**Background**

A robotics club runs its workshops with a studless construction kit of beams, pins and cross axles. It wants a brick-built delta robot: a three-legged plotter that draws with a pen while visitors watch, and that members can take apart and rebuild by hand. The kit's motors and controller are no longer sold, and its larger structural parts come only in mixed sets. Its pins, axles and small connectors are easy to buy. The order is for one machine a year.

**Goals**

- Draw anywhere within a 70 mm circle, on a raised bed that the club will build to suit.
- Move the pen up and down by at least 35 mm at the centre, for thick card and small boxes.
- Draw the 70 mm circle, starting and ending at its centre, within 25 s.
- Press the pen down with 0.5 to 1.5 N, though the bed may be 3 mm out of level.
- Close a line on itself to within 1 mm.
- Carry 20 g at the pen.
- Have a start and a stop button that need no more than 5 N. The stop must not depend on software.

**Constraints**

- Stand loose on a 750 x 600 mm trolley, be at most 600 mm high, and weigh at most 2.5 kg.
- Fit the kit: holes 8 mm apart with a 4.9 mm bore, parts 7.8 mm thick, cross axles 4.7 mm across, leads with six-way modular plugs.
- Take ballpoint refills of 3 x 107 mm, and run on 9 V from AA cells.
- No driven axis may push with more than 30 N, even if the control fails. The pen must stay where it is when power is lost.
- Indoor use, a few hours a week, with children near.
- Cost about €1,500, work included. The maker is a small prototype workshop with 3D printers and bench machines. It has no money for moulds, and one person does the assembly.

## Design

**What the pen asks of the machine**

The loads are small. A 20 g payload weighs 0.2 N and the pen presses with about 1 N. Friction in plastic joints will outweigh both, so I want several newtons in hand on each driven axis. The harder demands are position without power, a force limit that works without electronics, and a frame light enough for 2.5 kg.

**Three legs that change length**

A usual delta runs carriages up its towers. The kit has no rail for that, and a belt lets the carriage drop when power goes. Swinging arms on geared motors would also sink. I choose three telescopic legs driven by screws, which hold by themselves.

Each leg hangs from a pivot 88 mm from the centre line and meets the platform at 32 mm. With 208 mm between the pivots it leans 15.6 degrees. The stroke is 40 mm: 10 in and 30 out from that pose. On the centre line the legs measure 198 to 238 mm over a 56 mm offset, so the height changes by √(238² − 56²) − √(198² − 56²) = 41 mm.

**Keeping the platform from tilting**

Three single legs this steep can't hold a platform level. Six legs would, but with six motors, and the cost aim rules that out. Instead a passive core hangs in a universal joint on the centre line. Three long cross axles stand on the platform and slide in two guides on the core, 24 mm apart. At the bottom of the stroke the axles still pass through the upper guide, by 0.7 mm.

The price is that the pen leans with the core, by 8 to 9 degrees at a radius of 35 mm. The control software allows for this.

**A leg, from motor to ball**

The screw is 6 mm with a 1.5 mm lead. A brushed can motor turns at 5,100 rpm. Two planetary stages of 1 + 42/12 = 4.5 each give 20.25, so the output runs at 250 rpm unloaded and 200 at the rated 0.024 N m. That is 5 mm/s. A 1 mm lead would take half as long again over the circle, about 25 s, with nothing in hand. A stepper would draw its full current however light the load, which the cells can't afford.

At an assumed screw efficiency of 0.15, force is 2π × 0.15 / 0.0015 = 628 N per N m. The rated torque gives 15 N. An efficiency far below one half also means that the screw can't be driven back.

A stalled motor (0.12 N m) would push with 75 N. A current limit is no answer if the control fails, so a clutch sits between motor and screw: two PA12 jaws on the screw's hexagon, meant to click past at 0.014 N m, or 9 N. Jaws 2.85 mm thick would slip at 25 N, but slip follows friction and could reach 37 N, or 67 N if grease brings the friction at thread and flange down to 0.1 and the screw's efficiency up to 0.27 (37 × 0.27 / 0.15). So the jaws are 2 mm thick, which leaves about (2 / 2.85)³ = 0.35 of the stiffness. Printed jaws scatter, so each leg's push is measured with a spring balance, and its jaws are filed thinner if it passes 9 N. The screw's flange bears on the housing in both directions, so no thrust passes the clutch.

A round brass nut pushes a stainless tube and is the stop at both ends. Two 15-hole beams on the rod's head slide in the leg's cradle and keep the rod from turning. Below, stock 10.2 mm balls snap into closed rings with 9.8 mm mouths.

The other pivots of legs and core are cross axles in plain 4.9 mm holes. A leg's 9 N on one 1.8 mm rib of an axle, over 6.2 mm of hole, is 0.8 N/mm². That is low for plastic that swings slowly for a few hours a week, so I expect little wear; the play is to be measured again after some weeks. Ball bearings would have less play, but the cost aim decides against them.

**Letting the pen follow the bed**

The refill is held in a collet that floats by 5 mm under a spring. The spring's rate is 0.094 N/mm. Fitted 7.8 mm short of its free length it gives 0.7 N, and 1.2 N when the float is used up.

**A square grid on a three-sided frame**

Three towers stand 272 mm from the centre, which leaves the bed open between them. Walls of solid beam would weigh about 0.65 kg a tower (193 x 456 x 7.8 mm), or 2 kg for three. So towers and arms are open trusses of beams and frames.

The kit turns corners by 90 degrees only, so I add three-armed stars for the hubs, the core and the platform. The braces between the base arms fall 0.73 mm short of a whole number of studs. Their middle link is made that much shorter, so that no pin is strained.

**Making one of everything**

One mould would cost more than the whole machine. Beams, frames, stars and cases are therefore sintered in PA12 and dyed. Kit elements lie flat in the powder, so that their face holes come out round, and panels with a web stay open on one side to let the powder out. Cross holes are 0.08 mm tight. Printed sizes scatter, so tight holes are tried and eased by hand.

The gears have teeth only 0.63 mm thick (π × 0.4 / 2), too fine for sintering, and are printed in resin. Screw, nut, rod and motor pinion carry thread, press fit or wear, and are cut from steel, brass and stainless tube. Pins, axles, bushes, balls and small connectors are bought.

**Controller, buttons and leads**

Six AA cells give 9 V. The controller and both buttons sit on one tower. Three leads arch over the frame and drop to the motors, and two loop round the tower to the buttons. A ring magnet and two Hall latches on each motor give 486 counts a screw turn, or 324 per millimetre. There are no limit switches: the legs home by drawing in until their clutches click.

The upper button clears a hardware latch that puts the motor bridges to sleep, and so does pulling out its lead.

**Putting it together, and taking it apart**

The base hub comes first, then three sectors, each a base arm, tower and top arm. Braces, upper hub and leg brackets follow. The core goes in from below, then the legs, each on one axle. The tool holder's axles are pushed up into the core, and the control panel and leads come last. A leg comes off by unplugging its lead and drawing its two pivot axles. To change cells, the controller is pulled off its four pins.

**Check against the brief**

The model doesn't have the springs against play, the kit's latches and the screens yet, and all three hold up its release.

- 70 mm circle: met. The legs use about −3 to +15 mm of their −10 to +30; an 80 mm circle also fits.
- Height: met, 41 mm.
- Time: met by calculation. The leading leg's way adds up to 54 mm round the circle, and 15 mm each way from the centre: (54 + 30) / 5 = 17 s. With the cells down to 7.2 V the output still turns at 250 × 0.8 − 50 = 150 rpm, which makes 22 s.
- Pen force: met by the spring, 0.7 to 1.2 N over 5 mm. Friction with the pen leaning is to be tested.
- Line closing to 1 mm: missed. A leg has at least 1.1 mm of slack: 0.5 mm at the screw's flange and 0.2 mm in each of three pivots. The tip moves 35 mm for 9 mm of leg travel, so slack in one leg can shift it by 2/3 × 1.1 × 35 / 9 = 2.9 mm. It is the price of plain joints. Springs must hold the play of legs and core to one side, with at most 3 N along a leg, since they add to its push one way and take from it the other; whether that is enough has to be tried.
- 20 g payload: met, 0.2 N and under 1.5 N for platform, rods and sliders, against the 9 N a leg that the clutches pass, or the 6 N that springs would leave (9 − 3). How much of that friction takes is to be measured.
- Buttons: met, 2.4 N of spring and 1.6 N of switch make 4 N. The stop needs no software.
- Size: met, about 530 x 630 mm, and 515 mm high with its leads.
- Mass: estimated at 2.1 kg. Screens of 0.75 mm polycarbonate would add 0.5 kg (3 × 0.41 × 0.4 + 0.07 = 0.56 m², at 0.9 kg/m²) and pass the limit, so they can be 0.5 mm thick at most. That adds 0.34 kg (0.56 × 0.6) and makes 2.44 kg. Only 0.06 kg is left for springs, hangers and switches, so the limit isn't surely kept: all of it has to be weighed, and parts lightened if it passes 2.5 kg.
- Kit holes and axles, refill and cells: met as drawn, with 4.9 mm holes 8 mm apart, parts 7.8 mm thick, 4.7 mm axles, a 3.3 mm guide for the 3 mm refill, and an 87.7 mm bay for six cells of up to 14.5 mm.
- Taking apart by hand: not shown. A pin should let go at about 45 N, but parts on several pins and tight cross holes have to be tried, and eased if they stick.
- Kit leads: missed. The plugs are six-way, but their latch is centred, so the kit's own leads don't fit. Sockets and plugs with the kit's latch must replace them; whether they are still sold has to be found out.
- 30 N an axis: met by calculation. The clutch is set for 9 N, or 24 N at worst (9 × 37 / 25 × 0.27 / 0.15), which makes 27 N with the springs; that, and slipping too early, is to be tested.
- Children near: missed, as hands can reach under the platform. How the screens hang, clear the legs and leads, and trip the stop latch has to be worked out.
- Holding without power: met by the screw, whose efficiency of 0.15, or 0.27 when greased, stays below one half.
- Cost: not costed. Three motors instead of six, no moulds, plain bearings and stock connectors serve it. Printing, cut and bought parts, boards and hours must be added up against the €1,500 before release.

Three weak spots remain. All legs together can press about 26 N under the platform (3 × 9 × cos 15.6°), or 69 N if each reaches 24 N, so hands must stay out. With the springs it can be up to 78 N (3 × 27 × cos 15.6°), so clear screens must close the gaps between the towers and, cut out round the swinging legs, between the top arms, and trip the stop latch when lifted, within the 0.4 kg left for them. The software has to keep the legs within 35 mm of each other, or a leg's side beam can graze the core. And easing printed fits by hand takes time.

design.py (build123d, millimetres) builds the pieces and their assembly, and ends with product, the parts list, where each made piece names the folder of its shop programs. Part 1 of 3:

FILE: design.py
"""Brick-built delta plotter: three truss towers, three screw-driven legs round a guiding core, and a sprung pen."""

import functools
import math

from build123d import *


# ---------------------------------------------------------------- the building system
# Beams, frames, panels and cases are sintered in PA12 and dyed; pins, axles, bushes and connectors are the kit's stock parts
U = 8  # one stud, the pitch of all holes
BEAM_W, BEAM_T = 7.4, 7.8
HOLE, LAND, RECESS = 4.9, 6.2, 6.2  # the kit's pin hole: bore, length of the bore, recess at each mouth
POCKET_DEEP, POCKET = 2.9, [(0.35, 1.3), (1.05, 2.75)]  # the pockets between two holes
PANEL_WEB, POST_WINDOW = 1.1, 2.2
PIN, PIN_BORE, PIN_COLLAR, PIN_LIP, PIN_RIDGE = 4.92, 3, 6, 5.6, 5.2  # friction pins are 0.02 tight
PIN_REACH, PIN_CATCH, COLLAR_T, SLOT_W, SLOT_L = 7.9, 7.1, 0.8, 1.2, 6
LIP_RAMP, LIP_HIGH = 0.28, 0.33  # a lip goes in with about 30 N and lets go at about 45 N, so that a hand takes the kit apart
AXLE, AXLE_ARM, AXLE_CORE = 4.7, 1.8, 3  # the kit's cross axle
GRIP, PRINTED_GRIP = 0.03, 0.08  # so much tighter is the cross hole of a stock part, and a printed one
AXLE_STUB, AXLE_PIN_STUB = 7.4, 6.6
BUSH, BUSH_WAIST, BUSH_RIM = 7.2, 6.6, 1.4
TRIPLE = 3 * U - 0.4  # the length of a connector of three studs
ANGLE_BEAM = (9, 4)
LEAD_IN = 0.3

# ---------------------------------------------------------------- the frame, in studs
ARMS, LEGS = (0, 120, 240), (60, 180, 300)
TOWER = 34
CHORDS = (51, 55)
LARGE_STAR, MEDIUM_STAR, SMALL_STAR = 5, 4, 3
BRACE_AT, BRACE_LAYER, BRACE_LAP, LINK_HOLES = (19, 1), 6, 11, 11
BRACE_SPAN = 2 * (BRACE_AT[0] * math.sin(math.radians(60)) - BRACE_AT[1] / 2)
LINK_SHORT = round((round(BRACE_SPAN) - BRACE_SPAN) * U, 2)  # taken out of a brace's middle link, so that its pins aren't strained
POST, TIE_FROM, TIE_TO = 3, (7, 3), 10  # in the top hub
CONTROLLER_ARM, CONTROLLER_LAYER, BUTTON_LAYERS = 240, 40, (43, 40)

# ---------------------------------------------------------------- the legs, in studs from the lower pivot
TOP_RADIUS, TOP_LAYER, PLATFORM_RADIUS, LEG_SPAN, YOKE = 11, 58, 4, 26, 2
LEG_TILT = math.degrees(math.asin((TOP_RADIUS - PLATFORM_RADIUS) / LEG_SPAN))
PLATFORM_LAYER = TOP_LAYER - LEG_SPAN * math.cos(math.radians(LEG_TILT))
HEAD_LAYERS, ACTUATOR_EARS, NOSE_EARS, SHELL_EARS, RIB_LAYERS, WEDGE_LAYER = (2, 3), 14, 15, 22, (18, 19), 18
EAR_W, EAR_H, EAR_R = 7, 7.2, 2.5
BALL_D, BALL_PLAY, BALL_MOUTH, BALL_RING, BALL_RING_W = 10.2, 0.06, 9.8, 14, 4.6  # the legs' lower joints

# ---------------------------------------------------------------- the core in the middle, in studs
# Legs so steep can't keep the platform from tilting. The core does: it hangs in a universal joint, the tool's three axles slide in it,
# and the pen is in line with it.
CORE_LAYER, CORE_AXLE, GUIDE_LAYERS, CAGE_LAYERS = CHORDS[0] - 3, 10, (36, 39), (37, 41)
TOOL_AXLE, TOOL_LAYERS = 23, 12  # the length of those axles, and how far they reach below the legs' pivots

# ---------------------------------------------------------------- the units, in millimetres
# Screw actuator, along its axis from the seam of its housing
ACTUATOR_SEAM = 72
STROKE_IN, STROKE_OUT, LEAD, SCREW_D = 10, 30, 1.5, 6  # 40 mm in all
BARREL_D, BARREL_BORE, BARREL_FLOOR, FRONT_L, FRONT_FLOOR, FLOOR_HOLE = 18.8, 12.4, 2, 29.3, 2.5, 6.4
LAP_D, LAP_FLATS, LAP, LAP_PLAY = 15.8, 15, 7, 0.2  # two flats clock each end on the barrel
BARB_W, BARB_H, BARB_L, TAB_W, TAB_BAND, TAB_SLIT, TAB_WINDOW = 5, 0.5, 2.8, 8.6, 1.8, 1.1, (5.4, 3.2)  # each end has two tabs that snap over barbs
SNAP_PLAY = 0.2  # along the axis, so that every end latches; both are drawn as they hang on their barbs
ROD_D, ROD_WALL, ROD_L, ROD_GRIP = 8, 0.6, 63, 0.08
NUT_D, NUT_L, NUT_SOCKET, NUT_SEAT = 12, 10, 4, 7.97
NUT_AT = FRONT_FLOOR - FRONT_L - SNAP_PLAY + STROKE_OUT
ROD_FROM = NUT_AT + NUT_SOCKET - ROD_L
SCREW_TIP, SCREW_THREAD, SCREW_NECK = -23, 45, 4
FLANGE_D, FLANGE_T, FLANGE_PLAY, HEX_AF, HEX_L = 9, 1.5, 0.3, 5, 10.3
FLANGE_AT = NUT_AT + NUT_L + STROKE_IN + BARREL_FLOOR
END_FLOAT = 0.3  # of the flange in the barrel's pocket, the only two sizes that set it
BARREL_L = FLANGE_AT + FLANGE_T + END_FLOAT
CLUTCH_D, JAW_L, JAW_PAD, JAW_GRIP, JAW_GAP, JAW_ROOT_R, JAW_TAPER, CLUTCH_HUB, NECK_D, NECK_L = 11.6, 10.8, 2, 0.04, 7.6, 2.9, (3, 0.4), 3.2, 6.4, 1
REAR_PLATE, REAR_FLOOR, REAR_BOSS, REAR_BOSS_H, CLUTCH_ROOM = 3.3, 1.8, 14.4, 4.2, 12.6
REAR_AT = ACTUATOR_EARS * U - ACTUATOR_SEAM - BEAM_W / 2 - REAR_PLATE
REAR_NECK = REAR_AT - BARREL_L - SNAP_PLAY
HEAD_BOSS = 11
RAMP_W, RAMP_DEEP, RAMP_L = 2 * U - EAR_W, 1.8, 3  # the sliders' lead-in, between the ears

# Medium motor, along its axis from the seam of its case
MOTOR_SEAM = 133
CASE, CASE_R, CASE_WALL, CASE_STEP = 23.6, 3, 1.4, 0.8
NOSE_L, SHELL_L, OUTPUT_D, OUTPUT_BOSS, OUTPUT_SUNK, OUTPUT_PLAY = 9.3, 39.3, 8, 11, 0.2, 0.3
HUMP_W, HUMP_TOP, HUMP_L = 17, 24.8, 27
MODULE, SUN, PLANET, RING, BACKLASH = 0.4, 12, 15, 42, 0.08
STAGE = 1 + RING / SUN
ORBIT = MODULE * (SUN + PLANET) / 2
GEAR_W, PLANET_PIN, CORE = 3, 2, 20.4
RING_AT, RING_L, STAGES_AT = -5.9, 7.5, (-6, -1.4)
CARRIER_D, CARRIER_T, SUN_PLATE_D, SUN_PLATE_T = 17, 1.8, 15, 1.4
CARRIER_ROOM = 18.4  # the nose's pocket also clears the tips of the output planets
CAN_D, CAN_FLATS, CAN_L, CAN_AT, CAN_BOSS, CAN_TAIL, SHAFT_D, SHAFT_L = 20, 15, 25, 8.4, 6, 2, 2, 9.5  # can size 130
PINION_AT, PINION_L, PINION_BORE = CAN_AT - SHAFT_L, 3.1, 1.95  # pressed on a shaft of 1.99 to 2, flush with its end
MAGNET_D, MAGNET_T, MAGNET_AT = 16, 4, PINION_AT + PINION_L  # it stops on the pinion, 0.4 clear of ring and planets
MOUNT_T, MOUNT_LIP, POST_D, POST_AT, PEG_D, PEG_L, BOARD_PEGS = 1.6, 2.5, 2.4, 7.6, 1.4, 2, 5
PAD_D, PAD_T = 8, 3  # squeezed to 2.5, it takes up the 0.3 by which a can's length varies
MOTOR_BOARD, MOTOR_BOARD_OFF, MOTOR_BOARD_AT, BRUSH_PADS = (13.4, 25.3, 1), 10.4, 0.1, 1.4
OUTPUT_RPM, OUTPUT_RATED, OUTPUT_STALL, CLUTCH_SLIP, SCREW_EFFICIENCY = 250, 0.024, 0.12, 0.014, 0.15  # torques in N m
LEG_SPEED = OUTPUT_RPM * (1 - OUTPUT_RATED / OUTPUT_STALL) / 60 * LEAD  # at the rated load

# Tool holder
PEN_D, PEN_L, PEN_POINT, PEN_TIP, PEN_GUIDE, PEN_FLOAT = 3, 107, 10, 122, 3.3, 5
CAGE = 4  # the layers of bushes between which the collet slides
COLLET_D, COLLET_BORE, COLLET_GRIP, COLLET_JAW, COLLET_SEAT, COLLET_SLIT = 8, 5.4, 2.85, 2.5, 8, 6  # the refill slips at about 7 N, either way
COLLET_L = (CAGE + 1) * U - BEAM_T - PEN_FLOAT
PEN_SPRING_D, PEN_SPRING_WIRE, PEN_SPRING_FREE = 4.6, 0.4, 32  # 0.7 to 1.2 N
PEN_SPRING_FITTED = COLLET_L + PEN_FLOAT - COLLET_SEAT

# Controller: x to the right, y up, z from its back
BRICK_W, BRICK_H, BRICK_D, BRICK_R, BRICK_WALL, BRICK_SEAM = 72, 110, 40, 4, 1.8, 22.6
BRICK_PINS = (24, 48)
BAY_W, BAY_H, BAY_DEEP, BAY_WALL = 54.6, 87.7, 16.5, 1.3  # for six AA cells
CELL_D, CELL_L, CELL_PITCH, CELL_Z = 14.3, 50.3, 14.5, 9
CELL_ROWS = [(k - 2.5) * CELL_PITCH for k in range(6)]
LID_T, LID_W, LID_H, LID_EAR, LID_SCREW = 1.5, 57, 89, 10, 48.5
CASE_SCREWS, SCREW_SEAT, TAPPING_L = (31, 38), 19.4, 9.5
CONTACT_T, CONTACT_W, CONTACT_TAB, CONTACT_X, CONTACT_TOP = 0.2, 10, 2, 26.9, 24
CONTACT_SHOULDER, CONTACT_KNEE, CONTACT_SLOPE, CONTACT_RAMP, CONTACT_LEAD, CONTACT_R = 21, 15, 25, 46.5, 2.4, 1.5  # drawn 0.9 into the cell's pole
CONTACT_LANDS, CONTACT_SEAT, CONTACT_CHEEK = (19, 20.9), 3.7, 1  # tops of the two lands that hold a leaf by its full width, and the sizes of their seat
POLE_MARK, POLE_MARK_AT = (5, 1.2, 0.3), 19
MAIN_BOARD = (67.6, 105.6, 1.6)
PORTS, USB_X = (-25, -11.5, 2, 15.5), 28
USB_WINDOW, USB_AXIS = (11.4, 8.8), 2  # takes the body of a USB mini-B plug, 10.6 x 8.5
BEZEL_W, BEZEL_H, BEZEL_T, BEZEL_Y, LENS_T, LENS_R = 71, 50, 4.9, 29.5, 0.5, 1
WINDOW, DISPLAY, DISPLAY_Y = (54, 35), (64, 43, 3), 30.5
PAD_Y, PAD_OUTLINE = -19, [(21, 3), (16, 8), (11, 8.5), (9, 12), (4, 17)]
ENTER_KEY, BACK_KEY, BACK_KEY_BEVEL, BACK_KEY_AT = 11, (16, 6), 2.5, (-20, 0)
KEY_FLANGE, KEY_PROUD, KEY_PLAY, ENTER_PLAY = 1, 1.2, 0.25, 0.2
KEY_TRAVEL, KEY_LIFT = 0.5, 0.7  # a key's way to its switch; the room between the rocker and the enter key's flange
ARROWS = [(15, 0), (-15, 0), (0, 12), (0, -12)]
SWITCH, KEY_SWITCH_H, BUTTON_SWITCH_H, SWITCH_FOOT, SWITCH_FEET = 6, 12, 5, (1.6, 0.7, 0.3), (7.4, 4.5)
FOOT_BAND, GRILLE, GRILLE_SLOT, GRILLE_Z = 11, (-28, -24, -20, -16, -12, 24, 28), (2, 7), 29.5
SIDE_RECESS, SIDE_RECESS_Z, SIDE_RECESS_DEEP, SIDE_RECESS_R, SIDE_WALL = 66, (4, 35), 5, 2, 1.2
RAIL_Z, RAIL_HOLES = 11.9, (8, 16, 24)  # two rails of the kit's pin holes stand in each recess
BOARD_WAIST, NOTCH_R = (59.2, 69.2), 1  # the main board passes between the recesses

# Six-way modular socket and plug (6P6C) of the kit
SOCKET, PLUG, PLUG_AXIS = (13.2, 14, 11.5), (9.6, 19, 6.6), 4.8
PLUG_IN, SOCKET_PEG, SOCKET_PEGS = 11, 2.3, [(-4, -5), (4, -5)]  # two pegs take the pull of the cable

# Push button, along its axis from the seam of its case
BUTTON_BACK, BUTTON_NOSE, BUTTON_WALL, BUTTON_FRONT = 15.6, 16, 2, 1.6
BUTTON_BOARD = (20.4, 20.4, 1.6)
CROSS_SPAN, CROSS_ARM, CROSS_PROUD, BUTTON_TRAVEL = 15, 4, 7, 2
SKIRT_W, SKIRT_L, SKIRT_WALL = 19.2, 7, 1.2  # guides the plunger over 10 mm, so that it doesn't cock
SPRING_D, SPRING_WIRE, SPRING_FITTED, SPRING_FREE = 16, 0.9, 13.2, 17  # centred by the skirt
BUTTON_STEP, STEP_R = 1, 1.5  # the step that lines up the two halves

X, Y, Z = Vector(1, 0, 0), Vector(0, 1, 0), Vector(0, 0, 1)
UP = (Align.CENTER, Align.CENTER, Align.MIN)
BOTH = (1, -1)
CORNERS = [(a, b) for a in BOTH for b in BOTH]


def toward(point, way):
    """The place whose z axis points that way."""
    return Location(Plane(point, x_dir=X if abs(way.X) < 0.5 else Y, z_dir=way))


def level(z):
    return Plane.XY.offset(z)


# ================================================================ shared features
def coil(outer, wire, length):
    with BuildPart() as spring:
        Cylinder(outer / 2, length, align=UP)
        Cylinder(outer / 2 - wire, length, align=UP, mode=Mode.SUBTRACT)
    return spring.part


@functools.cache
def half_bore(start=0.0):
    """The kit's pin hole from z = start up to its recess."""
    with BuildPart() as bore:
        with BuildSketch(Plane.XZ):
            Polygon((0, start), (HOLE / 2, start), (HOLE / 2, LAND / 2), (RECESS / 2, LAND / 2), (RECESS / 2, U / 2), (0, U / 2), align=None)
        revolve(axis=Axis.Z)
    return bore.part


@functools.cache
def pin_bore():
    """The kit's pin hole with both recesses, about z."""
    with BuildPart() as bore:
        add(half_bore())
        mirror(about=Plane.XY)
    return bore.part


@functools.cache
def edge_bore():
    """A pin hole about z with a recess at its upper mouth only."""
    with BuildPart() as bore:
        Cylinder(HOLE / 2, LAND + 0.2)
        with Locations((0, 0, LAND / 2)):
            Cylinder(RECESS / 2, (U - LAND) / 2, align=UP)
    return bore.part


@functools.cache
def cross(less=0.0):
    """The section of the kit's cross axle."""
    with BuildSketch() as section:
        Rectangle(AXLE + 1, AXLE_ARM - less)
        Rectangle(AXLE_ARM - less, AXLE + 1)
        Circle((AXLE - less) / 2, mode=Mode.INTERSECT)
        Circle((AXLE_CORE - less) / 2)
    return section.sketch


@functools.cache
def axle_hole(deep, grip=PRINTED_GRIP):
    """A cross hole from z = 0 down."""
    with BuildPart() as hole:
        extrude(cross(grip), amount=-deep)
    return hole.part


@functools.cache
def axle_bore(length=U, grip=PRINTED_GRIP):
    """A cross hole about z."""
    with BuildPart() as bore:
        extrude(cross(grip), amount=length / 2, both=True)
    return bore.part


@functools.cache
def axle_end(length):
    """A cross shaft from z = 0 up, with a lead-in at its tip."""
    with BuildPart() as shaft:
        extrude(cross(), amount=length)
        with BuildSketch(Plane.XZ):
            Polygon((1.8, length), (2.6, length - 0.8), (2.6, length), align=None)
        revolve(axis=Axis.Z, mode=Mode.SUBTRACT)
    return shaft.part


@functools.cache
def pin_end(studs=1, bore=PIN_BORE):
    """Half a collar and a slit shank with its lip, from z = 0 up; a long one has a ridge between its two beams.
    Lip and ridge die out toward the slit, so that they lie within the shank when its halves are squeezed."""
    tip, catch, r = PIN_REACH + (studs - 1) * U, PIN_CATCH + (studs - 1) * U, PIN / 2
    ridge = [(r, PIN_CATCH), (PIN_RIDGE / 2, U - 0.5), (PIN_RIDGE / 2, U + 0.3), (r, 2 * U - PIN_CATCH)] * (studs - 1)
    slot = SLOT_L if bore else PIN_REACH - COLLAR_T - 0.2
    with BuildPart() as end:
        with BuildSketch(Plane.XZ):
            Polygon((bore / 2, 0), (PIN_COLLAR / 2, 0), (PIN_COLLAR / 2, COLLAR_T), (r, COLLAR_T), *ridge, (r, catch),
                    (PIN_LIP / 2, catch + LIP_RAMP), (r - 0.1, tip), (bore / 2, tip), align=None)
        revolve(axis=Axis.Z)
        with BuildSketch(Plane.XZ):
            with Locations((0, tip)):
                Rectangle(SLOT_W, 2 * slot)
            if ridge:
                with Locations((0, U - 1.2)):
                    Rectangle(SLOT_W, 4.4)
        extrude(amount=U / 2, both=True, mode=Mode.SUBTRACT)
        with BuildSketch(level(PIN_CATCH - 0.1)):
            Circle(U)
            SlotCenterToCenter(2 * LIP_HIGH, PIN + 0.004, mode=Mode.SUBTRACT)
        extrude(amount=tip, mode=Mode.SUBTRACT)
    return end.part


def lying(point, way):
    """The place of a pin or axle end that lies level, with its slit upright."""
    return Location(Plane(point, x_dir=Z.cross(way), z_dir=way))


@functools.cache
def pocket():
    """The four wedge-shaped pockets between neighbouring holes."""
    with BuildPart() as wedges:
        with BuildSketch(level(BEAM_T / 2)):
            Polygon(*POCKET, *[(-x, y) for x, y in POCKET[::-1]], align=None)
        extrude(amount=POCKET_DEEP, dir=-Z)
        mirror(about=Plane.XY)
        mirror(about=Plane.XZ)
    return wedges.part


@functools.cache
def ears(sides=BOTH):
    """Pin ears that stand on z = 0, two on each of these sides of x, with their holes along y."""
    with BuildPart() as ear:
        Box(EAR_W, LAND, EAR_H, align=UP)
        fillet(ear.edges().filter_by(Axis.Y).group_by(Axis.Z)[-1], EAR_R)
        with Locations(toward(Z * BEAM_W / 2, Y)):
            Cylinder(HOLE / 2, U, mode=Mode.SUBTRACT)
    with BuildPart() as pairs:
        with Locations([(a * U, b * U) for a in sides for b in BOTH]):
            add(ear.part)
    return pairs.part


@functools.cache
def teeth(count, tip, root, thin):
    """An involute wheel with a tooth on +x; thin is what each tooth gives up to backlash."""
    angle = math.radians(20)
    base = MODULE * count / 2 * math.cos(angle)

    def flank(r, tooth, side):
        roll = math.acos(min(base / r, 1))
        half = (math.pi * MODULE / 2 - thin) / (MODULE * count) + math.tan(angle) - angle - math.tan(roll) + roll
        turn = 2 * math.pi * tooth / count + side * half
        return r * math.cos(turn), r * math.sin(turn)

    start = max(base, root)
    with BuildSketch() as wheel:
        with BuildLine():
            for k in range(count):
                for side in BOTH:
                    ThreePointArc(*[flank(r, k, side) for r in (start, (start + tip) / 2, tip)])
                    if root < start:
                        Line(flank(root, k, side), flank(start, k, side))
                Line(flank(tip, k, -1), flank(tip, k, 1))
                Line(flank(root, k, 1), flank(root, k + 1, -1))
        make_face()
    return wheel.sketch


def spur(count):
    return teeth(count, MODULE * (count / 2 + 1), MODULE * (count / 2 - 1.25), BACKLASH / 2)


# ================================================================ printed kit elements
def row(studs, first=0):
    return [X * k * U for k in range(first, studs)]


@functools.cache
def make_beam(holes):
    with BuildPart() as beam:
        with BuildSketch():
            SlotCenterPoint(((holes - 1) * U / 2, 0), (0, 0), BEAM_W)
        extrude(amount=BEAM_T / 2, both=True)
        with Locations(row(holes)):
            add(pin_bore(), mode=Mode.SUBTRACT)
        with Locations([point + X * U / 2 for point in row(holes - 1)]):
            add(pocket(), mode=Mode.SUBTRACT)
    return beam.part


def make_beam_2():
    return make_beam(2)


def make_beam_3():
    return make_beam(3)


def make_beam_5():
    return make_beam(5)


def make_beam_7():
    return make_beam(7)


def make_beam_9():
    return make_beam(9)


def make_beam_11():
    return make_beam(11)


def make_beam_13():
    return make_beam(13)


def make_beam_15():
    return make_beam(15)


LINK_POINTS = [point - X * LINK_SHORT * (k > LINK_HOLES // 2) for k, point in enumerate(row(LINK_HOLES))]


@functools.cache
def make_brace_link():
    """The middle beam of a brace; its two halves lie a little closer than the pitch"""
    with BuildPart() as link:
        with BuildSketch():
            SlotCenterPoint(LINK_POINTS[-1] / 2, (0, 0), BEAM_W)
        extrude(amount=BEAM_T / 2, both=True)
        with Locations(LINK_POINTS):
            add(pin_bore(), mode=Mode.SUBTRACT)
        with Locations([point + X * U / 2 for k, point in enumerate(LINK_POINTS[:-1]) if k != LINK_HOLES // 2]):
            add(pocket(), mode=Mode.SUBTRACT)
    return link.part


def frame_bars(holes):
    """Where the two cross bars of a frame lie, in studs."""
    return (2, holes - 3) if holes > 7 else (0, holes - 1)


def face_holes(holes, side):
    return [Vector(k * U, side * U * s) for k in range(0, holes, 2) for s in BOTH]


def edge_holes(holes, side):
    """Middle and outward direction of each hole that lies in a frame's plane."""
    rails = [(Vector(k * U, side * U * s), Y * s) for k in range(1, holes, 2) for s in BOTH]
    return rails + [(Vector(bar * U, k * U), X * s) for bar, s in zip(frame_bars(holes), (-1, 1)) for k in range(1 - side, side)]


@functools.cache
def frame_window(holes, side):
    """The opening of a frame, with the notches that free the pins' lips."""
    first, last = frame_bars(holes)
    length, width = (last - first) * U, 2 * side * U
    with BuildSketch() as window:
        with Locations(((holes - 1) * U / 2, 0)):
            Rectangle(length - BEAM_W, width - BEAM_W)
            with GridLocations(2 * U, 0, (last - first) // 2, 1):
                Rectangle(RECESS, width - LAND)
            with GridLocations(0, U, 1, 2 * side - 1):
                Rectangle(length - LAND, RECESS)
    return window.sketch


@functools.cache
def make_frame(holes, side=2, web=0.0):
    """Two rails, side studs off its middle, with holes in three directions; a panel is a frame with a closed face."""
    middle = (holes - 1) * U / 2
    with BuildPart() as frame:
        with BuildSketch():
            with Locations((middle, 0)):
                RectangleRounded(2 * middle + BEAM_W, 2 * side * U + BEAM_W, BEAM_W / 2)
            if holes > 7:
                with Locations((middle, 0)), GridLocations(10 * U, 0, 2, 1):
                    Rectangle(4 * U - BEAM_W, 4 * U - BEAM_W, mode=Mode.SUBTRACT)
                with Locations((middle, 0)), GridLocations(8 * U, 0, 2, 1):
                    Rectangle(RECESS, 4 * U - LAND, mode=Mode.SUBTRACT)
        extrude(amount=BEAM_T / 2, both=True)
        with BuildSketch(level(-BEAM_T / 2)):
            add(frame_window(holes, side))
        extrude(amount=BEAM_T - web, mode=Mode.SUBTRACT)
        with Locations(face_holes(holes, side)):
            add(pin_bore(), mode=Mode.SUBTRACT)
        with Locations([toward(point, way) for point, way in edge_holes(holes, side)]):
            add(edge_bore(), mode=Mode.SUBTRACT)
    return frame.part


def make_frame_7():
    return make_frame(7)


def make_frame_11():
    return make_frame(11)


def make_panel_7():
    return make_frame(7, 2, PANEL_WEB)


def make_narrow_panel():
    return make_frame(5, 1, PANEL_WEB)


POST_TOP = 6 * U
POST_FACE_HOLES = [Vector(k * U, -U) for k in range(0, 7, 2)] + [Vector(2 * U, 0), Vector(4 * U, 0), Vector(POST_TOP, U)]
POST_EDGE_HOLES = [(Vector(), -X), (X * POST_TOP, X)]


@functools.cache
def make_tapered_panel():
    """Three studs wide at its head and two at its foot, where a leg's motor swings past; a pin hole in each end; it stands inside the hub"""
    with BuildPart() as panel:
        with BuildSketch() as side:
            half = BEAM_W / 2
            Polygon((-half, -U - half), (POST_TOP + half, -U - half), (POST_TOP + half, U + half), (POST_TOP - half, U + half), (half, half), (-half, half), align=None)
            fillet(side.vertices(), EAR_R)
            with Locations((POST_TOP / 2, 0)), GridLocations(POST_TOP - LAND - POST_WINDOW, 0, 2, 1):
                Rectangle(POST_WINDOW, RECESS, mode=Mode.SUBTRACT)
        extrude(amount=BEAM_T / 2, both=True)
        with Locations(POST_FACE_HOLES):
            add(pin_bore(), mode=Mode.SUBTRACT)
        with Locations([toward(point, way) for point, way in POST_EDGE_HOLES]):
            add(edge_bore(), mode=Mode.SUBTRACT)
    return panel.part


def star_points(arm, first=1):
    return [point.rotate(Axis.Z, angle) for angle in ARMS for point in row(arm + 1, first)]


@functools.cache
def star_blank(arm):
    with BuildPart() as star:
        with BuildSketch():
            with PolarLocations(arm * U, 3):
                Circle(BEAM_W / 2)
            with PolarLocations(arm * U / 2, 3):
                Rectangle(arm * U, BEAM_W)
        extrude(amount=BEAM_T / 2, both=True)
        for k in range(1, arm):
            with PolarLocations((k + 0.5) * U, 3):
                add(pocket(), mode=Mode.SUBTRACT)
    return star.part


@functools.cache
def make_star(arm):
    """A beam with three arms round a cross hole."""
    with BuildPart() as star:
        add(star_blank(arm))
        add(axle_bore(), mode=Mode.SUBTRACT)
        with Locations(star_points(arm)):
            add(pin_bore(), mode=Mode.SUBTRACT)
    return star.part


def make_guide_star():
    return make_star(1)


def make_small_star():
    return make_star(SMALL_STAR)


def make_medium_star():
    return make_star(MEDIUM_STAR)


def make_large_star():
    return make_star(LARGE_STAR)


@functools.cache
def pen_guide():
    """The hole in which the refill slides, with a lead-in at both mouths."""
    with BuildPart() as guide:
        with BuildSketch(Plane.XZ):
            r = PEN_GUIDE / 2
            Polygon((0, 0), (r, 0), (r, U / 2 - 2 * LEAD_IN), (r + 2 * LEAD_IN, U / 2), (0, U / 2), align=None)
        revolve(axis=Axis.Z)
        mirror(about=Plane.XY)
    return guide.part


@functools.cache
def make_tool_star(arm):
    """A star that is pressed on the tool's three axles, round the refill."""
    with BuildPart() as star:
        add(star_blank(arm))
        add(pen_guide(), mode=Mode.SUBTRACT)
        with PolarLocations(U, 3):
            add(axle_bore(), mode=Mode.SUBTRACT)
        if arm > 1:
            with Locations(star_points(arm, 2)):
                add(pin_bore(), mode=Mode.SUBTRACT)
    return star.part


def make_tool_plate():
    return make_tool_star(1)


def make_platform_plate():
    return make_tool_star(2)


def make_platform_star():
    return make_tool_star(PLATFORM_RADIUS)


T_HOLES = [Vector(0, 0), Vector(0, U), Vector(0, YOKE * U), Vector(U, YOKE * U), Vector(-U, YOKE * U)]


@functools.cache
def make_t_beam():
    with BuildPart() as beam:
        with BuildSketch():
            SlotCenterPoint((0, YOKE * U), (U, YOKE * U), BEAM_W)
            Circle(BEAM_W / 2)
            Rectangle(BEAM_W, YOKE * U, align=(Align.CENTER, Align.MIN))
        extrude(amount=BEAM_T / 2, both=True)
        with Locations(T_HOLES):
            add(pin_bore(), mode=Mode.SUBTRACT)
    return beam.part


ANGLE_CORNER = row(ANGLE_BEAM[0])[-1]
ANGLE_EYE = ANGLE_CORNER + Y * (ANGLE_BEAM[1] - 2) * U
ANGLE_HOLES = [*row(ANGLE_BEAM[0]), ANGLE_EYE - Y * U, ANGLE_EYE + Y * U]


@functools.cache
def make_angle_beam():
    """Its short leg has a cross hole for the axle on which a leg swings."""
    with BuildPart() as beam:
        with BuildSketch():
            SlotCenterPoint(ANGLE_CORNER / 2, (0, 0), BEAM_W)
            SlotCenterPoint((ANGLE_CORNER + ANGLE_HOLES[-1]) / 2, ANGLE_CORNER, BEAM_W)
        extrude(amount=BEAM_T / 2, both=True)
        with Locations(ANGLE_HOLES):
            add(pin_bore(), mode=Mode.SUBTRACT)
        with Locations(ANGLE_EYE):
            add(axle_bore(), mode=Mode.SUBTRACT)
        with Locations([point + X * U / 2 for point in row(ANGLE_BEAM[0] - 1)]):
            add(pocket(), mode=Mode.SUBTRACT)
    return beam.part


@functools.cache
def make_pen_collet():
    """Two jaws that hold the refill, under a sleeve that houses the spring and ends the float; its top is at z = 0"""
    with BuildPart() as collet:
        with BuildSketch(Plane.XZ):
            seat, grip = COLLET_SEAT - COLLET_L, COLLET_GRIP / 2
            Polygon((COLLET_BORE / 2, 0), (COLLET_D / 2, 0), (COLLET_D / 2, -COLLET_L), (grip + 2 * LEAD_IN, -COLLET_L), (grip, 2 * LEAD_IN - COLLET_L),
                    (grip, COLLET_JAW - COLLET_L), (PEN_GUIDE / 2, COLLET_JAW - COLLET_L), (PEN_GUIDE / 2, seat), (COLLET_BORE / 2, seat), align=None)
        revolve(axis=Axis.Z)
        with Locations((0, 0, -COLLET_L)):
            Box(SLOT_W, 2 * COLLET_D, COLLET_SLIT, align=UP, mode=Mode.SUBTRACT)
    return collet.part


@functools.cache
def make_pen_spring():
    return coil(PEN_SPRING_D, PEN_SPRING_WIRE, PEN_SPRING_FITTED)


# ================================================================ the kit's stock pins, axles and connectors
CORNER_HOLES = [Vector(), X * U, X * 2 * U, Y * U, Y * 2 * U]
CORNER_PINS = [(X * k * U, -Y) for k in (0, 2)] + [(Y * k * U, -X) for k in (0, 2)]


@functools.cache
def make_corner_block():
    """An angle of three by three studs with two pins on each outer face."""
    with BuildPart() as block:
        with BuildSketch():
            SlotCenterPoint((U, 0), (0, 0), BEAM_W)
            SlotCenterPoint((0, U), (0, 0), BEAM_W)
        extrude(amount=BEAM_T / 2, both=True)
        with Locations([lying(point + way * U / 2, way) for point, way in CORNER_PINS]):
            add(pin_end(bore=0))
            with Locations((0, 0, -U / 4)):
                Cylinder(PIN_COLLAR / 2, U / 4, align=UP)
        with Locations(CORNER_HOLES):
            add(pin_bore(), mode=Mode.SUBTRACT)
    return block.part


@functools.cache
def make_cross_block():
    """Two pin holes, and a cross hole square to them."""
    with BuildPart() as block:
        with BuildSketch():
            Circle(BEAM_W / 2)
            Rectangle(YOKE * U + BEAM_W / 2, BEAM_W, align=(Align.MIN, Align.CENTER))
        extrude(amount=BEAM_T / 2, both=True)
        fillet(block.edges().filter_by(Axis.Y).group_by(Axis.X)[-1], BEAM_W / 2)
        with Locations(row(YOKE)):
            add(pin_bore(), mode=Mode.SUBTRACT)
        with Locations(toward(X * YOKE * U, Y)):
            add(axle_bore(U, GRIP), mode=Mode.SUBTRACT)
    return block.part


@functools.cache
def make_axle_joiner():
    """A sleeve with a cross hole in each end."""
    with BuildPart() as joiner:
        Cylinder(BUSH / 2, TRIPLE, rotation=(0, 90, 0))
        with Locations([toward(X * s * TRIPLE / 2, X * s) for s in BOTH]):
            add(axle_hole(AXLE_STUB, GRIP), mode=Mode.SUBTRACT)
    return joiner.part


@functools.cache
def make_cross_connector():
    """A pin hole between two cross holes."""
    with BuildPart() as connector:
        add(make_axle_joiner())
        Cylinder(BEAM_T / 2, BEAM_T)
        add(pin_bore(), mode=Mode.SUBTRACT)
    return connector.part


@functools.cache
def make_eye_connector():
    """A cross hole through its eye, and another in its stem"""
    with BuildPart() as connector:
        Cylinder(BEAM_T / 2, BEAM_T)
        with Locations(toward(Vector(), X)):
            Cylinder(BUSH / 2, U + BEAM_T / 2, align=UP)
        add(axle_bore(U, GRIP), mode=Mode.SUBTRACT)
        with Locations(toward(X * (U + BEAM_T / 2), X)):
            add(axle_hole(BEAM_T, GRIP), mode=Mode.SUBTRACT)
    return connector.part


@functools.cache
def make_ball():
    """The ball on a leg's lower axle, which runs along x"""
    with BuildPart() as ball:
        with BuildSketch():
            Circle(BALL_D / 2)
            Rectangle(BEAM_T, BALL_D, align=(Align.CENTER, Align.MIN), mode=Mode.INTERSECT)
        revolve(axis=Axis.X)
        with Locations(toward(Vector(), X)):
            add(axle_bore(U, GRIP), mode=Mode.SUBTRACT)
    return ball.part


@functools.cache
def make_ball_socket():
    """A closed ring on a stem, so that no load along the leg can open it; the ball snaps in from the side"""
    seat, mouth, half = (BALL_D + BALL_PLAY) / 2, BALL_MOUTH / 2, BALL_RING_W / 2
    lip = math.sqrt(seat ** 2 - mouth ** 2)
    with BuildPart() as socket:
        Cylinder(BALL_RING / 2, BALL_RING_W)
        with Locations(toward(-X * TRIPLE / 2, X)):
            Cylinder(BUSH / 2, AXLE_PIN_STUB, align=UP)
        with BuildSketch(Plane.XZ):
            with BuildLine():
                ThreePointArc((mouth, -lip), (seat, 0), (mouth, lip))
                Polyline((mouth, lip), (seat, half), (seat, U), (0, U), (0, -U), (seat, -U), (seat, -half), (mouth, -lip))
            make_face()
        revolve(axis=Axis.Z, mode=Mode.SUBTRACT)
        with Locations(toward(-X * TRIPLE / 2, -X)):
            add(axle_hole(U, GRIP), mode=Mode.SUBTRACT)
    return socket.part


@functools.cache
def make_bush():
    """Lies along x, as pins and axles do."""
    half, rim = BEAM_T / 2, BEAM_T / 2 - BUSH_RIM
    with BuildPart() as bush:
        with BuildSketch():
            Polygon((-half, 0), (half, 0), (half, BUSH / 2), (rim, BUSH / 2), (rim - 0.3, BUSH_WAIST / 2),
                    (0.3 - rim, BUSH_WAIST / 2), (-rim, BUSH / 2), (-half, BUSH / 2), align=None)
        revolve(axis=Axis.X)
        with Locations(toward(X * U / 2, X)):
            add(axle_hole(U, GRIP), mode=Mode.SUBTRACT)
    return bush.part


@functools.cache
def make_pin(studs=2):
    """Along x, from the middle of its first stud; the collar follows that stud."""
    with BuildPart() as pin:
        with Locations(lying(X * U / 2, -X)):
            add(pin_end())
        with Locations(lying(X * U / 2, X)):
            add(pin_end(studs - 1))
    return pin.part


def make_long_pin():
    return make_pin(3)


@functools.cache
def make_stop_pin():
    """A pin for two beams that is pushed in from outside, up to its bush."""
    with BuildPart() as pin:
        add(make_bush())
        with Locations(lying(X * U / 2, X)):
            add(pin_end(2))
        with BuildSketch(Plane.YZ.offset(BEAM_T / 2)):
            Circle(PIN_COLLAR / 2)
            Circle(PIN_BORE / 2, mode=Mode.SUBTRACT)
        extrude(amount=(U - BEAM_T) / 2)
    return pin.part


@functools.cache
def make_axle_pin():
    """A cross stub in its first stud and a pin in its second"""
    with BuildPart() as pin:
        with Locations(lying(X * U / 2, -X)):
            add(axle_end(AXLE_PIN_STUB))
        with Locations(lying(X * U / 2, X)):
            add(pin_end())
            Cylinder(PIN_BORE / 2, COLLAR_T, align=UP)
    return pin.part


@functools.cache
def make_axle(studs):
    with BuildPart() as axle:
        with Locations(lying(-X * BEAM_T / 2, X)):
            add(axle_end((studs - 1) * U + BEAM_T))
        with BuildSketch():
            Polygon((-BEAM_T / 2, 1.8), (0.8 - BEAM_T / 2, 2.6), (-BEAM_T / 2, 2.6), align=None)
        revolve(axis=Axis.X, mode=Mode.SUBTRACT)
    return axle.part


# ================================================================ screw actuator
def lap_section(more=0.0):
    with BuildSketch() as section:
        Circle((LAP_D + more) / 2)
        Rectangle(LAP_FLATS + more, 2 * LAP_D, mode=Mode.INTERSECT)
    return section.sketch


@functools.cache
def lap():
    """An end of the barrel from its shoulder at z = 0 up, with its barbs on +y and -y"""
    r, catch = LAP_D / 2, TAB_BAND + SNAP_PLAY
    with BuildPart() as barbs:
        with BuildSketch(Plane.XZ):
            Polygon((0, catch), (r + BARB_H, catch), (r + BARB_H, catch + 0.5), (r - 0.1, catch + BARB_L), (0, catch + BARB_L), align=None)
        revolve(axis=Axis.Z)
        Box(BARB_W, 2 * LAP_D, LAP, align=UP, mode=Mode.INTERSECT)
    with BuildPart() as end:
        extrude(lap_section(), amount=LAP)
        chamfer(end.edges().group_by(Axis.Z)[-1], LEAD_IN)
        add(barbs.part)
    return end.part


@functools.cache
def lap_room():
    """The seat that goes over it, from its mouth at z = 0 up, with a lead-in"""
    with BuildPart() as seat:
        extrude(lap_section(LAP_PLAY), amount=LAP)
        Cone(LAP_D / 2 + LEAD_IN, LAP_FLATS / 2 - LEAD_IN, 1, align=UP)
    return seat.part


@functools.cache
def tab_cuts():
    """The window and the two slits that make a tab of the seat's wall on +y"""
    with BuildPart() as cuts:
        with BuildSketch(Plane.XZ):
            with Locations((0, TAB_BAND)):
                Rectangle(*TAB_WINDOW, align=(Align.CENTER, Align.MIN))
            with GridLocations(TAB_W + TAB_SLIT, 0, 2, 1):
                Rectangle(TAB_SLIT, LAP, align=(Align.CENTER, Align.MIN))
        extrude(amount=-2 * BARREL_D)
    return cuts.part


@functools.cache
def nut_bore(start, end):
    """The nut runs in a round bore, since the sliders take its torque: no part of the housing needs to be clocked"""
    with BuildPart() as bore:
        with BuildSketch(level(start)):
            Circle(BARREL_BORE / 2)
        extrude(amount=end - start)
    return bore.part


@functools.cache
def front_end_room():
    with BuildPart() as room:
        add(lap_room(), rotation=(180, 0, 0))
        add(nut_bore(-LAP, FRONT_FLOOR - FRONT_L))
    return room.part


@functools.cache
def make_front_end():
    with BuildPart() as end:
        with BuildSketch():
            Circle(BARREL_D / 2)
        extrude(amount=-FRONT_L)
        chamfer(end.edges().sort_by(Axis.Z)[0], 2.5)
        add(front_end_room(), mode=Mode.SUBTRACT)
        with PolarLocations(0, 2):
            add(tab_cuts(), rotation=(0, 180, 0), mode=Mode.SUBTRACT)
        with BuildSketch(level(-FRONT_L)):
            Circle(ROD_D / 2 + 0.15)
        extrude(amount=FRONT_FLOOR, mode=Mode.SUBTRACT)
    return end.part


@functools.cache
def flange_pocket():
    with BuildPart() as seat:
        with BuildSketch(level(FLANGE_AT)):
            Circle((FLANGE_D + FLANGE_PLAY) / 2)
        extrude(amount=BARREL_L - FLANGE_AT)
    return seat.part


@functools.cache
def make_barrel():
    """The nut runs below its floor; the screw's flange runs in the pocket above, and bears on that floor when the leg pulls."""
    with BuildPart() as barrel:
        Cylinder(BARREL_D / 2, BARREL_L - LAP, align=UP)
        add(lap(), rotation=(180, 0, 0))
        with Locations((0, 0, BARREL_L - LAP)):
            add(lap())
        add(nut_bore(-LAP, FLANGE_AT - BARREL_FLOOR), mode=Mode.SUBTRACT)
        add(flange_pocket(), mode=Mode.SUBTRACT)
        Cylinder(FLOOR_HOLE / 2, 2 * BARREL_L, mode=Mode.SUBTRACT)
    return barrel.part


@functools.cache
def clutch_room():
    with BuildPart() as room:
        with BuildSketch(level(REAR_PLATE + REAR_BOSS_H)):
            Circle(CLUTCH_ROOM / 2)
        extrude(amount=REAR_FLOOR - REAR_NECK - REAR_PLATE - REAR_BOSS_H)
    return room.part


@functools.cache
def slider_ramps():
    """Lead the sliders' tips up onto the sides of a case whose face lies on z = 0, as the leg draws in"""
    with BuildPart() as ramps:
        with BuildSketch(Plane.YZ):
            Polygon((CASE / 2 - RAMP_DEEP, 0), (CASE / 2, 0), (CASE / 2, RAMP_L), align=None)
        extrude(amount=RAMP_W / 2, both=True)
        mirror(about=Plane.XZ)
    return ramps.part


@functools.cache
def make_rear_end():
    """Closes the barrel, and is pinned to the cradle; its plate stands on z = 0. When the leg pushes, the screw's flange bears on its floor,
    on the same ring as in the barrel: no thrust passes the clutch, which so slips at the same force both ways."""
    with BuildPart() as end:
        with BuildSketch():
            RectangleRounded(CASE, CASE, 1.5)
        extrude(amount=REAR_PLATE)
        with BuildSketch():
            Circle(BARREL_D / 2)
        extrude(amount=-REAR_NECK - LAP)
        with Locations((0, 0, REAR_PLATE)):
            add(ears())
        with BuildSketch(level(REAR_PLATE)):
            Circle(REAR_BOSS / 2)
        extrude(amount=REAR_BOSS_H)
        add(slider_ramps(), mode=Mode.SUBTRACT)
        add(clutch_room(), mode=Mode.SUBTRACT)
        Cylinder(FLOOR_HOLE / 2, 2 * REAR_NECK, mode=Mode.SUBTRACT)
        with Locations((0, 0, -REAR_NECK - LAP)):
            add(lap_room(), mode=Mode.SUBTRACT)
            with PolarLocations(0, 2):
                add(tab_cuts(), mode=Mode.SUBTRACT)
    return end.part


@functools.cache
def make_lead_screw():
    """From its tip up: thread, neck, thrust flange and hexagon"""
    flange = FLANGE_AT - SCREW_TIP
    top = flange + FLANGE_T + HEX_L
    with BuildPart() as screw:
        Cylinder(SCREW_D / 2, SCREW_THREAD, align=UP)
        Cylinder(SCREW_NECK / 2, flange, align=UP)
        with Locations((0, 0, flange)):
            Cylinder(FLANGE_D / 2, FLANGE_T, align=UP)
        with BuildSketch(level(flange + FLANGE_T)):
            RegularPolygon(HEX_AF / 2, 6, major_radius=False)
        extrude(amount=HEX_L)
        with BuildSketch(Plane.XZ):
            Polygon((HEX_AF / 2 - LEAD_IN, top), (HEX_AF / 2 - LEAD_IN + 1, top - 1), (HEX_AF, top), align=None)
        revolve(axis=Axis.Z, mode=Mode.SUBTRACT)
    return screw.part


@functools.cache
def make_clutch():
    """Along x: two jaws on the screw's hexagon, a neck, and a stub for the motor. At about a ninth of the motor's stall torque
    the corners spread the jaws (17 N/mm, by 0.4 mm) and click past, alike in both directions.
    The motor's output carries it, and the hexagon floats in its jaws, 2 mm and more short of their root"""
    pad, gap = (HEX_AF - JAW_GRIP) / 2, JAW_GAP / 2
    jaw = [(0, pad + LEAD_IN), (LEAD_IN, pad), (JAW_PAD, pad), (JAW_PAD + 0.5, gap), (JAW_L, gap)]
    with BuildPart() as clutch:
        with Locations(toward(Vector(), X)):
            Cone(CLUTCH_D / 2 - JAW_TAPER[1], CLUTCH_D / 2, JAW_TAPER[0], align=UP)  # room for the jaws to spread
            with Locations((0, 0, JAW_TAPER[0])):
                Cylinder(CLUTCH_D / 2, JAW_L + CLUTCH_HUB - JAW_TAPER[0], align=UP)
            Cylinder(NECK_D / 2, JAW_L + CLUTCH_HUB + NECK_L, align=UP)
        with Locations(toward(X * (JAW_L + CLUTCH_HUB + NECK_L), X)):
            add(axle_end(AXLE_STUB))
        with BuildSketch() as slot:
            Polygon(*[(x, -y) for x, y in jaw], *jaw[::-1], align=None)
            fillet(slot.vertices().group_by(Axis.X)[-1], JAW_ROOT_R)
        extrude(amount=CLUTCH_D, both=True, mode=Mode.SUBTRACT)
    return clutch.part


@functools.cache
def make_nut():
    """Brass, with the rod's seat below its thread; it is the stop at both ends of the stroke"""
    point = (NUT_SEAT - SCREW_D) / 2 / math.tan(math.radians(59))
    with BuildPart() as nut:
        Cylinder(NUT_D / 2, NUT_L, align=UP)
        with BuildSketch(Plane.XZ):
            Polygon((0, 0), (NUT_SEAT / 2 + LEAD_IN, 0), (NUT_SEAT / 2, LEAD_IN), (NUT_SEAT / 2, NUT_SOCKET), (SCREW_D / 2, NUT_SOCKET + point),
                    (SCREW_D / 2, NUT_L - LEAD_IN), (SCREW_D / 2 + LEAD_IN, NUT_L), (0, NUT_L), align=None)
        revolve(axis=Axis.Z, mode=Mode.SUBTRACT)
    return nut.part


@functools.cache
def make_rod():
    """Both ends are chamfered, and knurled for their seats"""
    with BuildPart() as rod:
        Cylinder(ROD_D / 2, ROD_L, align=UP)
        chamfer(rod.edges().filter_by(GeomType.CIRCLE), LEAD_IN)
        Cylinder(ROD_D / 2 - ROD_WALL, ROD_L, align=UP, mode=Mode.SUBTRACT)
    return rod.part


ROD_SEAT = ACTUATOR_SEAM + ROD_FROM - HEAD_LAYERS[0] * U
HEAD_TOP = U + BEAM_W / 2
HEAD_HOLES = [Vector(s * U, k * U, out * U) for s in BOTH for k, out in ((0, 0), (1, 0), (0, 1))]


@functools.cache
def rod_seat():
    with BuildPart() as seat:
        with Locations(toward(Y * ROD_SEAT, Y)):
            Cylinder((ROD_D - ROD_GRIP) / 2, HEAD_TOP - ROD_SEAT, align=UP)
        with Locations(toward(Y * HEAD_TOP, -Y)):
            Cone(ROD_D / 2 + LEAD_IN, ROD_D / 2 - LEAD_IN, 2 * LEAD_IN, align=UP)
    return seat.part


@functools.cache
def make_rod_head():
    """A cross head that holds each slider by two pins, and the short beam beside it by a third; the rod stands along y."""
    with BuildPart() as head:
        with BuildSketch(Plane.YZ):
            SlotCenterPoint((U / 2, 0), (0, 0), BUSH)
            SlotCenterPoint((0, U / 2), (0, 0), BUSH)
        extrude(amount=TRIPLE / 2, both=True)
        with Locations(toward(-Y * BEAM_W / 2, Y)):
            Cylinder(HEAD_BOSS / 2, HEAD_TOP + BEAM_W / 2, align=UP)
        add(rod_seat(), mode=Mode.SUBTRACT)
        with Locations([toward(Vector(math.copysign(TRIPLE / 2, point.X), point.Y, point.Z), X * point.X / U) for point in HEAD_HOLES]):
            add(axle_hole(AXLE_PIN_STUB), mode=Mode.SUBTRACT)
    return head.part


# ================================================================ medium motor
LUG_LAYERS = (SHELL_EARS, SHELL_EARS + 1)
LUG_AT, RIB_AT = ([layer * U - MOTOR_SEAM for layer in layers] for layers in (LUG_LAYERS, RIB_LAYERS))
NOSE_TIP = NOSE_L + BEAM_W
CLUTCH_AT = OUTPUT_SUNK - NOSE_TIP - NECK_L - CLUTCH_HUB - JAW_L  # its neck stops on the output


@functools.cache
def case_rim(inset):
    """The outline of the case and its hump at the seam."""
    with BuildSketch() as rim:
        Rectangle(CASE - 2 * inset, CASE - 2 * inset)
        with Locations((inset - HUMP_TOP, 0)):
            Rectangle(HUMP_TOP, HUMP_W - 2 * inset, align=(Align.MIN, Align.CENTER))
        fillet(rim.vertices(), CASE_R / 2 - inset / 2)
    return rim.sketch

@functools.cache
def nose_room():
    with BuildPart() as room:
        with BuildSketch():
            RectangleRounded(CASE - 2 * CASE_WALL, CASE - 2 * CASE_WALL, CASE_R)
        extrude(amount=RING_AT)
        with BuildSketch(level(RING_AT)):
            Circle(CARRIER_ROOM / 2)
        extrude(amount=CASE_WALL - NOSE_L - RING_AT)
    return room.part


@functools.cache
def make_motor_nose():
    """Its rim has a step on which the shell is glued."""
    with BuildPart() as nose:
        with BuildSketch():
            RectangleRounded(CASE, CASE, CASE_R / 2)
        extrude(amount=-NOSE_L)
        with BuildSketch():
            with Locations((-HUMP_TOP / 2, 0)):
                RectangleRounded(HUMP_TOP, HUMP_W, CASE_R / 2)
        extrude(amount=-CASE_WALL)
        extrude(case_rim(CASE_STEP) - case_rim(CASE_WALL), amount=CASE_STEP)
        with Locations(toward(-Z * NOSE_L, -Z)):
            add(ears())
        with BuildSketch(level(-NOSE_L)):
            Circle(OUTPUT_BOSS / 2)
        extrude(amount=-BEAM_W)
        with Locations((0, 0, -NOSE_L)):
            add(slider_ramps(), mode=Mode.SUBTRACT)
        add(nose_room(), mode=Mode.SUBTRACT)
        with BuildSketch(level(CASE_WALL - NOSE_L)):
            Circle((OUTPUT_D + OUTPUT_PLAY) / 2)
        extrude(amount=-NOSE_TIP, mode=Mode.SUBTRACT)
    return nose.part


@functools.cache
def shell_room():
    """The room for the can, between its four ribs, and the tunnel for board and socket"""
    floor, inner = SHELL_L - CASE_WALL, CASE - 2 * CASE_WALL
    with BuildPart() as room:
        with BuildSketch():
            RectangleRounded(inner, inner, CASE_R / 2)
        extrude(amount=floor)
        for near, length in ((MOTOR_BOARD_OFF + 0.6, HUMP_L), (MOTOR_BOARD_OFF - 2, HUMP_L - CASE_WALL)):
            with BuildSketch():
                with Locations((-near, 0)):
                    Rectangle(HUMP_TOP - CASE_WALL - near, HUMP_W - 2 * CASE_WALL, align=(Align.MAX, Align.CENTER))
            extrude(amount=length)
        extrude(case_rim(CASE_STEP - 0.1), amount=CASE_STEP + 0.1)
        with BuildSketch(level(floor)):
            with GridLocations(CAN_FLATS - 0.1 + 8, 11.6, 2, 2):
                Rectangle(8, 1.2)
        extrude(amount=HUMP_L + 1 - floor, mode=Mode.SUBTRACT)
        with BuildSketch(Plane.XZ):  # the ribs' lead-in
            with Locations((0, HUMP_L + 1)):
                Trapezoid(CAN_FLATS + 2, 2.5, 65, align=(Align.CENTER, Align.MIN))
        extrude(amount=7, both=True)
    return room.part


@functools.cache
def make_motor_shell():
    """The rear case, with the hump for the socket, the rib for the cover beams and the lug on which the leg hangs."""
    with BuildPart() as shell:
        with BuildSketch():
            RectangleRounded(CASE, CASE, CASE_R / 2)
        extrude(amount=SHELL_L)
        with BuildSketch():
            with Locations((-HUMP_TOP / 2, 0)):
                RectangleRounded(HUMP_TOP, HUMP_W, CASE_R / 2)
        extrude(amount=HUMP_L)
        with BuildSketch(Plane.XZ):
            SlotCenterPoint((2 * U, sum(RIB_AT) / 2), (2 * U, RIB_AT[0]), BEAM_W)
            with Locations((2 * U, sum(RIB_AT) / 2)):
                Rectangle(U, U + BEAM_W, align=(Align.MAX, Align.CENTER))
        extrude(amount=BEAM_T / 2, both=True)
        with Locations([toward(Vector(2 * U, 0, z), Y) for z in RIB_AT]):
            add(pin_bore(), mode=Mode.SUBTRACT)
        with Locations((0, 0, SHELL_L)):
            add(ears((1,)))
        with BuildSketch(level(SHELL_L)):
            Rectangle(BEAM_T, BEAM_W)
        extrude(amount=LUG_AT[-1] + BEAM_W / 2 - SHELL_L)
        fillet(shell.edges().filter_by(Axis.X).group_by(Axis.Z)[-1], EAR_R)
        with Locations([toward(Z * z, X) for z in LUG_AT]):
            add(pin_bore(), mode=Mode.SUBTRACT)
        add(shell_room(), mode=Mode.SUBTRACT)
    return shell.part


@functools.cache
def make_ring_gear():
    """The fixed ring of both stages; its four slots lie radially, and so centre the motor mount by its pegs"""
    with BuildPart() as ring:
        with BuildSketch():
            RectangleRounded(CORE + 0.2, CORE + 0.2, 4)
        extrude(amount=RING_L)
        extrude(teeth(RING, MODULE * (RING / 2 + 1.25), MODULE * (RING / 2 - 0.7), -BACKLASH / 2), amount=RING_L, mode=Mode.SUBTRACT)
        with BuildSketch(level(RING_L)):
            with PolarLocations(math.sqrt(2) * POST_AT + PEG_L / 2, 4, 45):
                SlotCenterToCenter(PEG_L + 0.2, PEG_D + 0.1)
        extrude(amount=-PEG_L - LEAD_IN, mode=Mode.SUBTRACT)
    return ring.part


@functools.cache
def peg(diameter, length):
    """A round peg from z = 0 up, with a lead-in."""
    with BuildPart() as stud:
        Cylinder(diameter / 2, length, align=UP)
        chamfer(stud.edges().sort_by(Axis.Z)[-1], LEAD_IN)
    return stud.part


@functools.cache
def make_planet():
    with BuildPart() as planet:
        extrude(spur(PLANET), amount=GEAR_W)
        Cylinder(PLANET_PIN / 2 + 0.1, GEAR_W, align=UP, mode=Mode.SUBTRACT)
    return planet.part


@functools.cache
def make_output_carrier():
    """The second stage's carrier, with the motor's cross socket; its pins stand on z = 0"""
    tip = NOSE_TIP + STAGES_AT[0] - OUTPUT_SUNK
    with BuildPart() as carrier:
        with BuildSketch():
            Circle(CARRIER_D / 2)
        extrude(amount=-CARRIER_T)
        with BuildSketch(level(-CARRIER_T)):
            Circle(OUTPUT_D / 2)
        extrude(amount=CARRIER_T - tip)
        with PolarLocations(ORBIT, 3):
            add(peg(PLANET_PIN, GEAR_W))
        with Locations(toward(-Z * tip, -Z)):
            add(axle_hole(AXLE_STUB + 0.2), mode=Mode.SUBTRACT)
    return carrier.part


@functools.cache
def make_sun_carrier():
    """The first stage's carrier, with the second stage's sun; its pins stand on z = 0"""
    with BuildPart() as carrier:
        with BuildSketch():
            Circle(SUN_PLATE_D / 2)
        extrude(amount=-SUN_PLATE_T)
        with BuildSketch(level(-SUN_PLATE_T)):
            add(spur(SUN))
        extrude(amount=-PINION_L)
        with PolarLocations(ORBIT, 3):
            add(peg(PLANET_PIN, GEAR_W))
    return carrier.part


@functools.cache
def make_pinion():
    with BuildPart() as pinion:
        extrude(spur(SUN), amount=PINION_L)
        Cylinder(PINION_BORE / 2, PINION_L, align=UP, mode=Mode.SUBTRACT)
        with Locations(toward(Z * PINION_L, -Z)):
            Cone(SHAFT_D / 2 + LEAD_IN, SHAFT_D / 2 - LEAD_IN, 2 * LEAD_IN, align=UP, mode=Mode.SUBTRACT)
    return pinion.part


@functools.cache
def make_motor_mount():
    """Centres the can by its boss and clocks it by its flats, is pegged into the ring gear, and carries the board; the can lies on z = 0"""
    foot = RING_AT + RING_L - CAN_AT
    with BuildPart() as mount:
        with BuildSketch():
            RectangleRounded(CORE, CORE, 2)
            Rectangle(MOTOR_BOARD_OFF, MOTOR_BOARD[0], align=(Align.MAX, Align.CENTER))
            Circle(CAN_BOSS / 2 + 0.05, mode=Mode.SUBTRACT)
        extrude(amount=-MOUNT_T)
        with BuildSketch():
            with GridLocations(CAN_FLATS + 0.1 + MOUNT_T, 0, 2, 1):
                Rectangle(MOUNT_T, U)
        extrude(amount=MOUNT_LIP)
        chamfer(mount.edges().group_by(Axis.Z)[-1], LEAD_IN)
        with BuildSketch(level(-MOUNT_T)):
            with GridLocations(2 * POST_AT, 2 * POST_AT, 2, 2):
                Circle(POST_D / 2)
        extrude(amount=foot + MOUNT_T)
        with Locations([toward(Vector(a * POST_AT, b * POST_AT, foot), -Z) for a, b in CORNERS]):
            add(peg(PEG_D, PEG_L))
        with Locations([toward(Vector(-MOTOR_BOARD_OFF, s * BOARD_PEGS, -MOUNT_T / 2), -X) for s in BOTH]):
            add(peg(PEG_D - 0.1, PEG_L))
    return mount.part


@functools.cache
def make_motor_can():
    """Can size 130, its face on z = 0"""
    with BuildPart() as can:
        with BuildSketch():
            Circle(CAN_D / 2)
            Rectangle(CAN_FLATS, CAN_D, mode=Mode.INTERSECT)
        extrude(amount=CAN_L)
        with Locations((0, 0, -MOUNT_T)):
            Cylinder(CAN_BOSS / 2, CAN_L + MOUNT_T + CAN_TAIL, align=UP)
        with Locations((0, 0, -MOUNT_T)):
            Cylinder(SHAFT_D / 2 + 0.03, CAN_L + MOUNT_T + 1, align=UP, mode=Mode.SUBTRACT)
        with Locations((0, 0, 3)):
            Cylinder(6.5, CAN_L - 8, align=UP, mode=Mode.SUBTRACT)
    return can.part


@functools.cache
def make_motor_rotor():
    with BuildPart() as rotor:
        with Locations((0, 0, -SHAFT_L)):
            Cylinder(SHAFT_D / 2, SHAFT_L + CAN_L + 0.9, align=UP)
        with Locations((0, 0, 3.1)):
            Cylinder(6.2, CAN_L - 8.2, align=UP)
    return rotor.part


@functools.cache
def make_motor_pad():
    """Presses can, mount and ring gear onto the nose's ledge"""
    with BuildPart() as pad:
        Cylinder(PAD_D / 2, PAD_T, align=UP)
    return pad.part


@functools.cache
def make_encoder_magnet():
    with BuildPart() as magnet:
        Cylinder(MAGNET_D / 2, MAGNET_T, align=UP)
        Cylinder(SHAFT_D / 2 + 0.03, MAGNET_T, align=UP, mode=Mode.SUBTRACT)
    return magnet.part


MOTOR_MOUTH = HUMP_L - 0.1 - MOTOR_BOARD_AT - MOTOR_BOARD[1] / 2
MOTOR_BOARD_HOLES = [(s * BOARD_PEGS, CAN_AT - MOUNT_T / 2 - MOTOR_BOARD_AT - MOTOR_BOARD[1] / 2) for s in BOTH]


@functools.cache
def make_motor_board():
    with BuildPart() as board:
        with BuildSketch():
            Rectangle(*MOTOR_BOARD[:2])
            with Locations(MOTOR_BOARD_HOLES):
                Circle(PEG_D / 2, mode=Mode.SUBTRACT)
            with Locations((0, MOTOR_MOUTH)), Locations(SOCKET_PEGS):
                Circle(SOCKET_PEG / 2, mode=Mode.SUBTRACT)
        extrude(amount=MOTOR_BOARD[2])
    return board.part
